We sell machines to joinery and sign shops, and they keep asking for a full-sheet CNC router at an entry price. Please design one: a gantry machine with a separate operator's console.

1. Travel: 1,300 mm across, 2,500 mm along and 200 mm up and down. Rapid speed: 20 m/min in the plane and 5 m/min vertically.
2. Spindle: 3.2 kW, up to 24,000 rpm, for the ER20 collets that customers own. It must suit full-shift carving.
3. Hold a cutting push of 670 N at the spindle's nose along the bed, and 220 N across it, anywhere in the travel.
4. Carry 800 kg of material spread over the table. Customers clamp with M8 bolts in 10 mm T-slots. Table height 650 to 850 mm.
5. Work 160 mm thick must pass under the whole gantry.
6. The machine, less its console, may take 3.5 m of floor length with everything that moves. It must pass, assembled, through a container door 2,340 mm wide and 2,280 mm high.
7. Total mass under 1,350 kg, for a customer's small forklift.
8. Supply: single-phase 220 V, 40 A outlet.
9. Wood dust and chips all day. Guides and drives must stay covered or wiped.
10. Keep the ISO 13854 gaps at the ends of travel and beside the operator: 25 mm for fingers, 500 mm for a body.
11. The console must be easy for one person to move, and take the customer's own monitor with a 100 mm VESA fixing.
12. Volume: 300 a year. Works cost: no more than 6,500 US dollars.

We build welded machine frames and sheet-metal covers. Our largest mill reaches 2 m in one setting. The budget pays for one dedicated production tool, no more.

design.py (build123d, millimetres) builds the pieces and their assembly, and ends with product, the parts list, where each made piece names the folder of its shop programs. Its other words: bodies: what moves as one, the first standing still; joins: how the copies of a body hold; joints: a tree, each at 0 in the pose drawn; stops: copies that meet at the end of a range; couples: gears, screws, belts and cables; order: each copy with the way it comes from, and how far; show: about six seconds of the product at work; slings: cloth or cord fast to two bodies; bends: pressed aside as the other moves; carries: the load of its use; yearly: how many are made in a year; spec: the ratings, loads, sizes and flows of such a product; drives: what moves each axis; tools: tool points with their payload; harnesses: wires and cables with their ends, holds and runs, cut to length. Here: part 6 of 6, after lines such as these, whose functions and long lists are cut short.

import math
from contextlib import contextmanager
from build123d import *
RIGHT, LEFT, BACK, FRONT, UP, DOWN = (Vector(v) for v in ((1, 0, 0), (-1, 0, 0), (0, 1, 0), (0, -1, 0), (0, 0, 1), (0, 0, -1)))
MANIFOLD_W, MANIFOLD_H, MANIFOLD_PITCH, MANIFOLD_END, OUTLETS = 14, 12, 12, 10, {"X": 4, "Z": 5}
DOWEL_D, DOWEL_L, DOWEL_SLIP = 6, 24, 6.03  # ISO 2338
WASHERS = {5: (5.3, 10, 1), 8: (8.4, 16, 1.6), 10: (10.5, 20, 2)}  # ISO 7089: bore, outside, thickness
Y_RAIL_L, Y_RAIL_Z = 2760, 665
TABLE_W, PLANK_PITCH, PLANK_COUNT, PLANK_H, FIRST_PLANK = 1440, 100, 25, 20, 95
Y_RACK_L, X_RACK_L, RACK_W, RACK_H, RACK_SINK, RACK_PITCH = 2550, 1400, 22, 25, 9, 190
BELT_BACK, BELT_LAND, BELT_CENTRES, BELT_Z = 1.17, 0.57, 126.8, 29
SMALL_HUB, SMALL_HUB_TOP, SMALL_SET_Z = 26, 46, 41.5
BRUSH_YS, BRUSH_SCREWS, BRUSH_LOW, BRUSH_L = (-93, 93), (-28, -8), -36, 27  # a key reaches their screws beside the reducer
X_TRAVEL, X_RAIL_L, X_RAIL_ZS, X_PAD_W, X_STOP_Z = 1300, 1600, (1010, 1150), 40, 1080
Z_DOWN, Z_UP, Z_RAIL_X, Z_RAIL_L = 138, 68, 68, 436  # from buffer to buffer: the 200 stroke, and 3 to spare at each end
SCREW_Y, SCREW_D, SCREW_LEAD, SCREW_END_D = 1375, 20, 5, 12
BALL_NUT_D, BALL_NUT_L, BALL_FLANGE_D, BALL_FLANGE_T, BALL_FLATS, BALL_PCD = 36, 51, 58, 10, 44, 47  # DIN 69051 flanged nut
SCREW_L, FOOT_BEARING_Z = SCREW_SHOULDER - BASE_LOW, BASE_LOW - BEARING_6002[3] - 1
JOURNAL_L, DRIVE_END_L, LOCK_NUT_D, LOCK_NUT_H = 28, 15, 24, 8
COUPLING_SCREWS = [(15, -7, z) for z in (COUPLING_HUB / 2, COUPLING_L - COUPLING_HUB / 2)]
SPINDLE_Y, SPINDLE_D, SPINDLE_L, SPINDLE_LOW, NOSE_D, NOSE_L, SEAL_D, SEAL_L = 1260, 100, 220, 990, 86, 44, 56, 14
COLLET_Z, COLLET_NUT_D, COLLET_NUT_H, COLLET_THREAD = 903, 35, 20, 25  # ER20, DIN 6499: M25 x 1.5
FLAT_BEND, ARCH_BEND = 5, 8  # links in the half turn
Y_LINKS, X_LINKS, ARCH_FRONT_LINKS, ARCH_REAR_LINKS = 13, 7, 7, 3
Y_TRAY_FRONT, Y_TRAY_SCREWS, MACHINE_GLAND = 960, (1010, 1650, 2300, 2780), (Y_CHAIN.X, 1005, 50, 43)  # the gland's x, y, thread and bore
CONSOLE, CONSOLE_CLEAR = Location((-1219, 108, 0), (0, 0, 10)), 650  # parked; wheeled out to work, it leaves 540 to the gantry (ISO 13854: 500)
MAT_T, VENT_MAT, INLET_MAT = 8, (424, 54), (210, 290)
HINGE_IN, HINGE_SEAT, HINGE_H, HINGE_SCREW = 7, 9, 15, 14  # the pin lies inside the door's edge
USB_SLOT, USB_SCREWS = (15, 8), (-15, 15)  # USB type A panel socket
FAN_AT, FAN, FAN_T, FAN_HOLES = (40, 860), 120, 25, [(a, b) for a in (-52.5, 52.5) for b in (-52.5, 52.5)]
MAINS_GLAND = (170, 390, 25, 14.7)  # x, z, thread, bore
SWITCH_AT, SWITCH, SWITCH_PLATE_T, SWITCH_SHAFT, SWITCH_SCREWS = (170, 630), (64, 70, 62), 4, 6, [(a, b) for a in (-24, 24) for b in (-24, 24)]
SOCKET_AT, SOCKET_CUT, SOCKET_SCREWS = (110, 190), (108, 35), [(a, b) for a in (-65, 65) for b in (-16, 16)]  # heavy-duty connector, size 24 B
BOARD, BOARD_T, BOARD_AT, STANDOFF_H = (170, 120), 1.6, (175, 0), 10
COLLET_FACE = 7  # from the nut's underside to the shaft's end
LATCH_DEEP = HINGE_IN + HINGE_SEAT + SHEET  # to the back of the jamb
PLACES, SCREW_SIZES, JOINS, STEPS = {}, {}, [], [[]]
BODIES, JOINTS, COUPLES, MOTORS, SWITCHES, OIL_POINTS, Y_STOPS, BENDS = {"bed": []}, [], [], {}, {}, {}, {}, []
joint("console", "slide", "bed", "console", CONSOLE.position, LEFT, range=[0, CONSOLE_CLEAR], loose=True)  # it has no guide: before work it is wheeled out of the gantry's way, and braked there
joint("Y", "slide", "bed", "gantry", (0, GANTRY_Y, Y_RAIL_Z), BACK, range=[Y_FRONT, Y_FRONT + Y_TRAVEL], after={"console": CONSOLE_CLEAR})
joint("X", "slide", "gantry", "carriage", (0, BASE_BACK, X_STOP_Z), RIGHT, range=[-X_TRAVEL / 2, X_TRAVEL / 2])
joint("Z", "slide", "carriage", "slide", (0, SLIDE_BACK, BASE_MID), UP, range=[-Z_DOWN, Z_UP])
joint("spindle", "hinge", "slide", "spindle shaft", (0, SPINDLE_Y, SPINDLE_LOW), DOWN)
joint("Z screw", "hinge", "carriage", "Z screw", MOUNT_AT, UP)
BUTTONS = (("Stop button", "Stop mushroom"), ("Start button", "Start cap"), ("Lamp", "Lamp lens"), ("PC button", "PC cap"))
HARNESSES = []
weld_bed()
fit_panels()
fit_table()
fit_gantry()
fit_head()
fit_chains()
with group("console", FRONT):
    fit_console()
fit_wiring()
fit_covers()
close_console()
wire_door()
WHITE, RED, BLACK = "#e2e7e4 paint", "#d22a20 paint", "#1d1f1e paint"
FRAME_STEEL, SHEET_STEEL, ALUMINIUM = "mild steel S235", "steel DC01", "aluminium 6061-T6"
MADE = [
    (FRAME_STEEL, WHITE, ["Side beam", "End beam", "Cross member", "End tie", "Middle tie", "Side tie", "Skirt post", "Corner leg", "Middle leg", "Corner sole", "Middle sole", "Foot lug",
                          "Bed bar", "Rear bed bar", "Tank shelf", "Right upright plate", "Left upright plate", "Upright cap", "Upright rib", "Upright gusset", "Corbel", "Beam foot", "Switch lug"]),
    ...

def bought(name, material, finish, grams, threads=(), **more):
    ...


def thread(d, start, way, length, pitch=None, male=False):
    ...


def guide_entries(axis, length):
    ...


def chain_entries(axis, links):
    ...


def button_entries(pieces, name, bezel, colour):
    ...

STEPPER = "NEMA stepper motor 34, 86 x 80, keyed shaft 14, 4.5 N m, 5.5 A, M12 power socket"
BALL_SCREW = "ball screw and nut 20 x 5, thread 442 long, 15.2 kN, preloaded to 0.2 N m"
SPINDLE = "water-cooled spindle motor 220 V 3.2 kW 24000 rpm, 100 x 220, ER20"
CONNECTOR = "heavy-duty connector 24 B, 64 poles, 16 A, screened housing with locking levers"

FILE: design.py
CASTOR, HINGE, LATCH = "swivel castor 65 with brake, stem M10 x 15, 60 kg", "concealed cabinet hinge, 120 degrees", "quarter-turn cabinet latch with key-locked handle"
BOUGHT = {
    **{piece: {"bought": f"{standard} M{m}x{length}"} for piece, (standard, m, length) in SCREW_SIZES.items()},
    "Nut M6": {"bought": "ISO4032 M6"},
    **{f"Washer M{m}": {"bought": f"ISO7089 M{m}"} for m in WASHERS},
    **{f"Earth screw M{m}": bought(f"earth screw M{m} x {2 * m} with captive toothed lock washer", "steel", "zinc steel", g, [thread(m, (0, 0, 0), DOWN, 2 * m, male=True)]) for m, g in ((4, 1.4), (5, 2.6), (6, 4.5))},
    "Dowel": {"bought": f"ISO2338 {DOWEL_D}x{DOWEL_L}"},
    **{f"Bearing {number} {part} ring": {"bought": f"BEARING {number}"} for number in (6202, 6002) for part in ("inner", "outer")},
    **{f"Bearing 7002 {part} ring": bought("angular contact ball bearing 7002, 15 x 32 x 9", "bearing steel", "ground steel", g) for part, g in (("inner", 9), ("outer", 22))},
    "Shim ring": bought("bearing shim ring 26 x 32 x 0.5", "steel", "bright steel", 1),
    "Door seal": bought("self-adhesive EPDM foam strip 10 x 6", "foam", "black rubber", 7),
    "Clamp washer": bought("large washer ISO 7093 M6", "steel", "zinc steel", 2.8),
    "Parallel key": bought("parallel key DIN 6885 A 5 x 5 x 20", "steel C45", "bright steel", 3.7),
    "Lock nut": bought("self-locking bearing nut M15 x 1", "steel", "blackened steel", 14, [thread(15, (0, 0, 0), UP, LOCK_NUT_H, 1)]),
    **guide_entries("Y", Y_RAIL_L), **guide_entries("X", X_RAIL_L), **guide_entries("Z", Z_RAIL_L),
    **chain_entries("Y", 2 * Y_LINKS + FLAT_BEND), **chain_entries("X", 2 * X_LINKS + FLAT_BEND), **chain_entries("Z", ARCH_FRONT_LINKS + ARCH_BEND + ARCH_REAR_LINKS),
    **{f"{axis} rack": bought(f"helical rack module 1.25, 22 x 25 x {length}, hardened teeth", "steel C45", "blackened steel", 3.8 * length) for axis, length in (("X", X_RACK_L), ("Y", Y_RACK_L))},
    "Buffer": bought("self-adhesive polyurethane buffer 30 x 15", "polyurethane rubber", "#c9cf8c rubber", 12),
    "Z buffer": bought("self-adhesive polyurethane buffer 20 x 10, 90 Shore A", "polyurethane rubber", "#c9cf8c rubber", 3.7),
    "Rack brush": bought("lath brush 27 x 16 x 36 with two M5 inserts, nylon bristles 18 long", "PA6", "black plastic", 20, [thread(5, (0, y, 0), UP, 15) for y in BRUSH_SCREWS]),
    "Oiler": bought("hand lever oil pump 0.3 l, 6 outlets for 4 mm tube", "aluminium", "aluminium", 550),
    **{f"{axis} oil manifold": bought(f"oil distributor, {count} outlets for 4 mm tube", "aluminium", "aluminium", 7 * count) for axis, count in OUTLETS.items()},
    "Oil elbow": bought("swivelling metering elbow M6 for 4 mm oil tube", "brass", "brass", 8, [thread(6, (0, 0, 0), DOWN, 5, male=True)]),
    "Oil fitting": bought("straight metering fitting M6 for 4 mm oil tube", "brass", "brass", 4.5, [thread(6, (0, 0, 0), DOWN, 6, male=True)]),
    "Oil clip": bought("self-adhesive twin clip for 4 mm tube", "PA6", "white plastic", 2.2),
    "Plank spacer": bought("spacer ring 5.3 x 10 x 3", "steel", "zinc steel", 1.3),
    "Stepper stator": bought(STEPPER, "laminated steel", "black paint", 1650),
    "Stepper rotor": bought(STEPPER, "steel", "ground steel", 650),
    "Large pulley": bought("timing pulley HTD 5M, 90 teeth, 15 mm belt, bore 15, keyway", "aluminium 6061", "aluminium", 400),
    "Small pulley": bought("timing pulley HTD 5M, 18 teeth, 15 mm belt, bore 14, keyway", "steel", "blackened steel", 80, [thread(5, (0, SMALL_HUB / 2, SMALL_SET_Z - BELT_Z), FRONT, 6)]),
    "Timing belt": bought("timing belt round-tooth 5 mm, 15 wide, endless, 550 long, 110 teeth", "rubber", "black rubber", 28, flexible=True),
    "Ball screw": bought(BALL_SCREW, "bearing steel", "bright steel", 1100, [thread(SCREW_D, (0, 0, 0), DOWN, SCREW_L, SCREW_LEAD, True), thread(15, (0, 0, JOURNAL_L), DOWN, 12, 1, True)]),
    "Ball nut": bought(BALL_SCREW, "bearing steel", "grey steel", 338, [thread(SCREW_D, (0, 0, -BALL_FLANGE_T), UP, BALL_NUT_L, SCREW_LEAD)]),
    "Coupling": bought("double disc coupling 44 x 48 with clamp hubs, bores 12 and 14, 12 N m, 0.2 offset", "aluminium", "aluminium", 150, [thread(4, (x, 0.5, z), BACK, 14) for x, y, z in COUPLING_SCREWS]),
    "Spindle body": bought(SPINDLE, "stainless steel", "stainless steel", 8200),
    "Spindle shaft": bought(SPINDLE, "steel", "ground steel", 1900, [thread(COLLET_THREAD, (0, 0, COLLET_Z + COLLET_FACE - SPINDLE_LOW), UP, 15, 1.5, True)]),
    "Collet": bought("collet ER20, 6 mm", "spring steel", "ground steel", 42),
    "Collet nut": bought("collet nut ER20, M25 x 1.5", "steel", "blackened steel", 65, [thread(COLLET_THREAD, (0, 0, COLLET_NUT_H), DOWN, 16, 1.5)]),
    "Home switch": bought("inductive proximity switch 18 x 18 x 36, NPN, 24 V, M8 socket", "ABS", "blue plastic", 20),
    "Bellows": bought("pleated way cover, 46 pleats, 120 to 1650 long", "fabric", "#151715 fabric", 700, flexible=True),
    "Grommet": bought("rubber grommet for a 32 mm hole", "rubber", "black rubber", 5),
    "Tie mount": bought("self-adhesive cable tie mount 25 x 25", "PA6", "black plastic", 1.5),
    "Tie saddle": bought("heavy-duty cable tie mount for an M5 screw, 350 N", "PA6", "black plastic", 2.2),
    "Blind grommet": bought("membrane grommet for a 32 mm hole", "rubber", "black rubber", 5),
    **{f"{name} edging": bought(f"self-adhesive edge protection strip for 1.5 mm sheet, {length} long", "rubber", "black rubber", length / 40) for name, length in (("Port", 920), ("Cover", 300))},
    **{f"{name} mat": bought(f"filter mat G3 with self-adhesive rim, {w} x {h} x {MAT_T}", "felt", "white fabric", round(w * h / 5000)) for name, (w, h) in (("Vent", VENT_MAT), ("Inlet", INLET_MAT))},
    "Water cooler": bought("spindle water cooler 220 V 110 W: tank 6 l, pump 1 bar, fan radiator 50 W/K, flow switch", "steel", "blue paint", 9500),
    "Main switch": bought("main switch-disconnector, 2 poles, 63 A, with PE terminal and terminal shrouds", "PA6", "grey plastic", 300, [thread(4, p, DOWN, 13) for p in SWITCH_SCREWS]),
    "Switch knob": bought("padlockable rotary handle 64 x 64", "PA6", "red plastic", 70),
    "Machine socket": bought(CONNECTOR, "aluminium", "grey paint", 330, [thread(4, p, UP, 8) for p in SOCKET_SCREWS]),
    "Machine plug": bought(CONNECTOR, "aluminium", "grey paint", 520),
    "Castor fork": bought(CASTOR, "steel", "black paint", 280, [thread(10, (0, 0, 0), UP, 15, male=True)]),
    "Castor wheel": bought(CASTOR, "PA6", "black plastic", 90),
    "Hinge arm": bought(HINGE, "mild steel S235", "bright steel", 20, [thread(4, (HINGE_SCREW, HINGE_SEAT, 0), FRONT, 8)]),
    "Hinge leaf": bought(HINGE, "mild steel S235", "bright steel", 22),
    "Door magnet": bought("pot magnet catch 20, M4, 15 N", "steel", "zinc steel", 32, [thread(4, (0, 0, 0), UP, 8)]),
    "Latch housing": bought(LATCH, "zinc", "black paint", 70, [thread(22, (0, 0, 0), DOWN, 12, 1, True)]),
    "Latch handle": bought(LATCH, "zinc", "black paint", 35, [thread(6, (0, 0, -LATCH_DEEP - 2.5), UP, 10.5)]),
    "Latch cam": bought("ramped cam for a quarter-turn latch, 36 long", "steel", "zinc steel", 19),
    **button_entries(BUTTONS[0], "emergency stop 22 mm, mushroom 40, twist release, 1 NC 24 V 3 A", "red plastic", "red plastic"),
    **button_entries(BUTTONS[1], "push button 22 mm, green, 1 NO 24 V 3 A", "chrome", "#0d6b45 plastic"),
    **button_entries(BUTTONS[2], "LED signal lamp 22 mm, green, 24 V 0.5 W", "black plastic", "#14b877 plastic"),
    **button_entries(BUTTONS[3], "metal push button 22 mm, 1 NO 24 V 1 A", "stainless steel", "stainless steel"),
    "Legend plate": bought("legend holder for 22 mm buttons", "ABS", "black plastic", 1),
    "Legend card": bought("legend holder for 22 mm buttons", "ABS", "white plastic", 0.3),
    "Panel nut": bought("panel nut M22 x 1", "brass", "nickel", 8, [thread(22, (0, 0, 0), UP, 4, 1)]),
    "USB socket": bought("USB-A panel socket with lead", "PVC", "black plastic", 12, [thread(3, (x, 0, 0), DOWN, 7) for x in USB_SCREWS]),
    **{f"{name} gland": bought(f"{kind} gland M{size[2]} x 1.5", "PA6", "black plastic", g, [thread(size[2], (0, 0, 0), DOWN, 10, 1.5, True)])
       for name, kind, size, g in (("Mains", "cable", MAINS_GLAND, 17), ("Machine", "conduit", MACHINE_GLAND, 42))},
    **{f"{name} gland nut": bought(f"gland lock nut M{size[2]} x 1.5", "PA6", "black plastic", g, [thread(size[2], (0, 0, 0), UP, 6, 1.5)]) for name, size, g in (("Mains", MAINS_GLAND, 2), ("Machine", MACHINE_GLAND, 4))},
    "Fan": bought("fan 120 x 25, 24 V 4 W", "PBT", "black plastic", 160, [thread(4, p, UP, 10) for p in FAN_HOLES]),
    "DIN rail": bought("DIN rail 35 x 7.5, 360 long", "steel", "zinc steel", 130),
    "Standoff": bought("hexagon standoff M3 x 10, male and female", "brass", "brass", 2, [thread(3, (0, 0, 0), DOWN, 6, male=True), thread(3, (0, 0, STANDOFF_H), DOWN, 6)]),
    "Inverter": bought("spindle inverter 220 V 3.7 kW, single-phase input, 0 to 400 Hz, with fault relay", "PC-ABS", "dark grey plastic", 2600),
    "Motor supply": bought("enclosed power supply 48 V 1000 W, 21 A, fused outputs", "aluminium", "aluminium", 1700),
    "Control PC": bought("fanless PC 24 V 25 W, isolated supply input, with parallel port", "aluminium", "black paint", 900),
    "Stepper driver": bought("stepper driver DM882, 24 to 80 V, 8.2 A peak", "aluminium", "black paint", 620),
    "Mains terminals": bought("DIN rail terminals L, N, PE, 57 A", "PA6", "grey plastic", 60),
    "Breaker": bought("circuit breaker, 2 poles, C40", "PA6", "white plastic", 210),
    "Live terminals": bought("DIN rail distribution terminals L, N, PE, 2 outlets, one fused 3 A", "PA6", "grey plastic", 110),
    "Contactor": bought("contactor 40 A, coil 24 V DC 5 W, with auxiliary contact", "PA6", "white plastic", 480),
    "Switched terminals": bought("DIN rail distribution terminals L, N, PE, 3 outlets, fused 32, 10 and 2 A", "PA6", "grey plastic", 160),
    "Control supply": bought("DIN rail power supply 24 V 60 W, 2.5 A", "PC-ABS", "blue plastic", 280),
}

product = {
    "name": "CNC router 1325",
    "yearly": 300,
    "pieces": {**{piece: {"folder": piece.lower().replace(" ", "_"), "material": material, "finish": finish} for material, finish, pieces in MADE for piece in pieces},
               **{tab: {"folder": "weld_tab", "material": FRAME_STEEL, "finish": WHITE} for tab in ("Hood tab", "Guard tab")}, **BOUGHT},
    "bodies": BODIES,
    "joins": JOINS,
    "joints": JOINTS,
    "couples": COUPLES,
    "stops": [{"joint": "Z", "at": -Z_DOWN, "between": ["Z stop lug-1", "Z buffer-1"]}, {"joint": "Z", "at": Z_UP, "between": ["Z stop lug-2", "Z buffer-3"]}],
    "bends": BENDS,
    "slings": [["Bellows-1", "gantry", "carriage"], ["Bellows-2", "gantry", "carriage"], ["Y chain-1", "bed", "gantry"], ["X chain-1", "gantry", "carriage"], ["Z chain-1", "carriage", "slide"]],
    # Rated: the third of their 4.5 N m that the steppers keep at 1000 rpm, at 90% through belt and pinion, or through the ball screw less its drag; Y has two motors
    "drives": [*[{"joint": name[0], "by": MOTORS[name][0], "rated": 420, "peak": 1270, "speed": 333} for name in ("Y right", "Y left", "X")],
               {"joint": "Z", "by": MOTORS["Z"][0], "rated": 1420, "peak": 4800, "speed": 83},
               {"joint": "spindle", "by": ["Spindle body-1", "Spindle shaft-1"], "rated": 1.27, "peak": 1.9, "speed": 144000}],
    "tools": [{"on": "Collet nut-1", "at": [0, SPINDLE_Y, COLLET_Z], "payload_kg": 1}],
    "carries": [{"on": [f"Wear strip-{i + 1}" for i in range(PLANK_COUNT)], "newtons": 7850}],
    "harnesses": HARNESSES,
    "order": STEPS[0],
    "show": [{"move": {"console": CONSOLE_CLEAR}, "seconds": 0.9},
             {"move": {"Y": -900, "X": -350, "Z": 40, "spindle": 720}, "seconds": 1.2},
             {"move": {"Z": -120, "spindle": 1440}, "seconds": 0.7},
             {"move": {"X": 350, "spindle": 2520}, "seconds": 0.8},
             {"move": {"Y": 400, "spindle": 3960}, "seconds": 1.2},
             {"move": {"X": -350, "spindle": 5040}, "seconds": 0.8},
             {"move": {"Y": -900, "spindle": 6480}, "seconds": 1.2},
             {"move": {"Z": 0, "spindle": 6840}, "seconds": 0.5},
             {"move": {"Y": 0, "X": 0, "spindle": 7200}, "seconds": 0.9}],
    "spec": {"grams": 1080000, "volts": 220, "watts": 5100, "loads": [{"on": "Spindle body-1", "newtons": 670, "way": [0, 1, 0], "at": [0, SPINDLE_Y, SPINDLE_LOW - NOSE_L]}]},
}
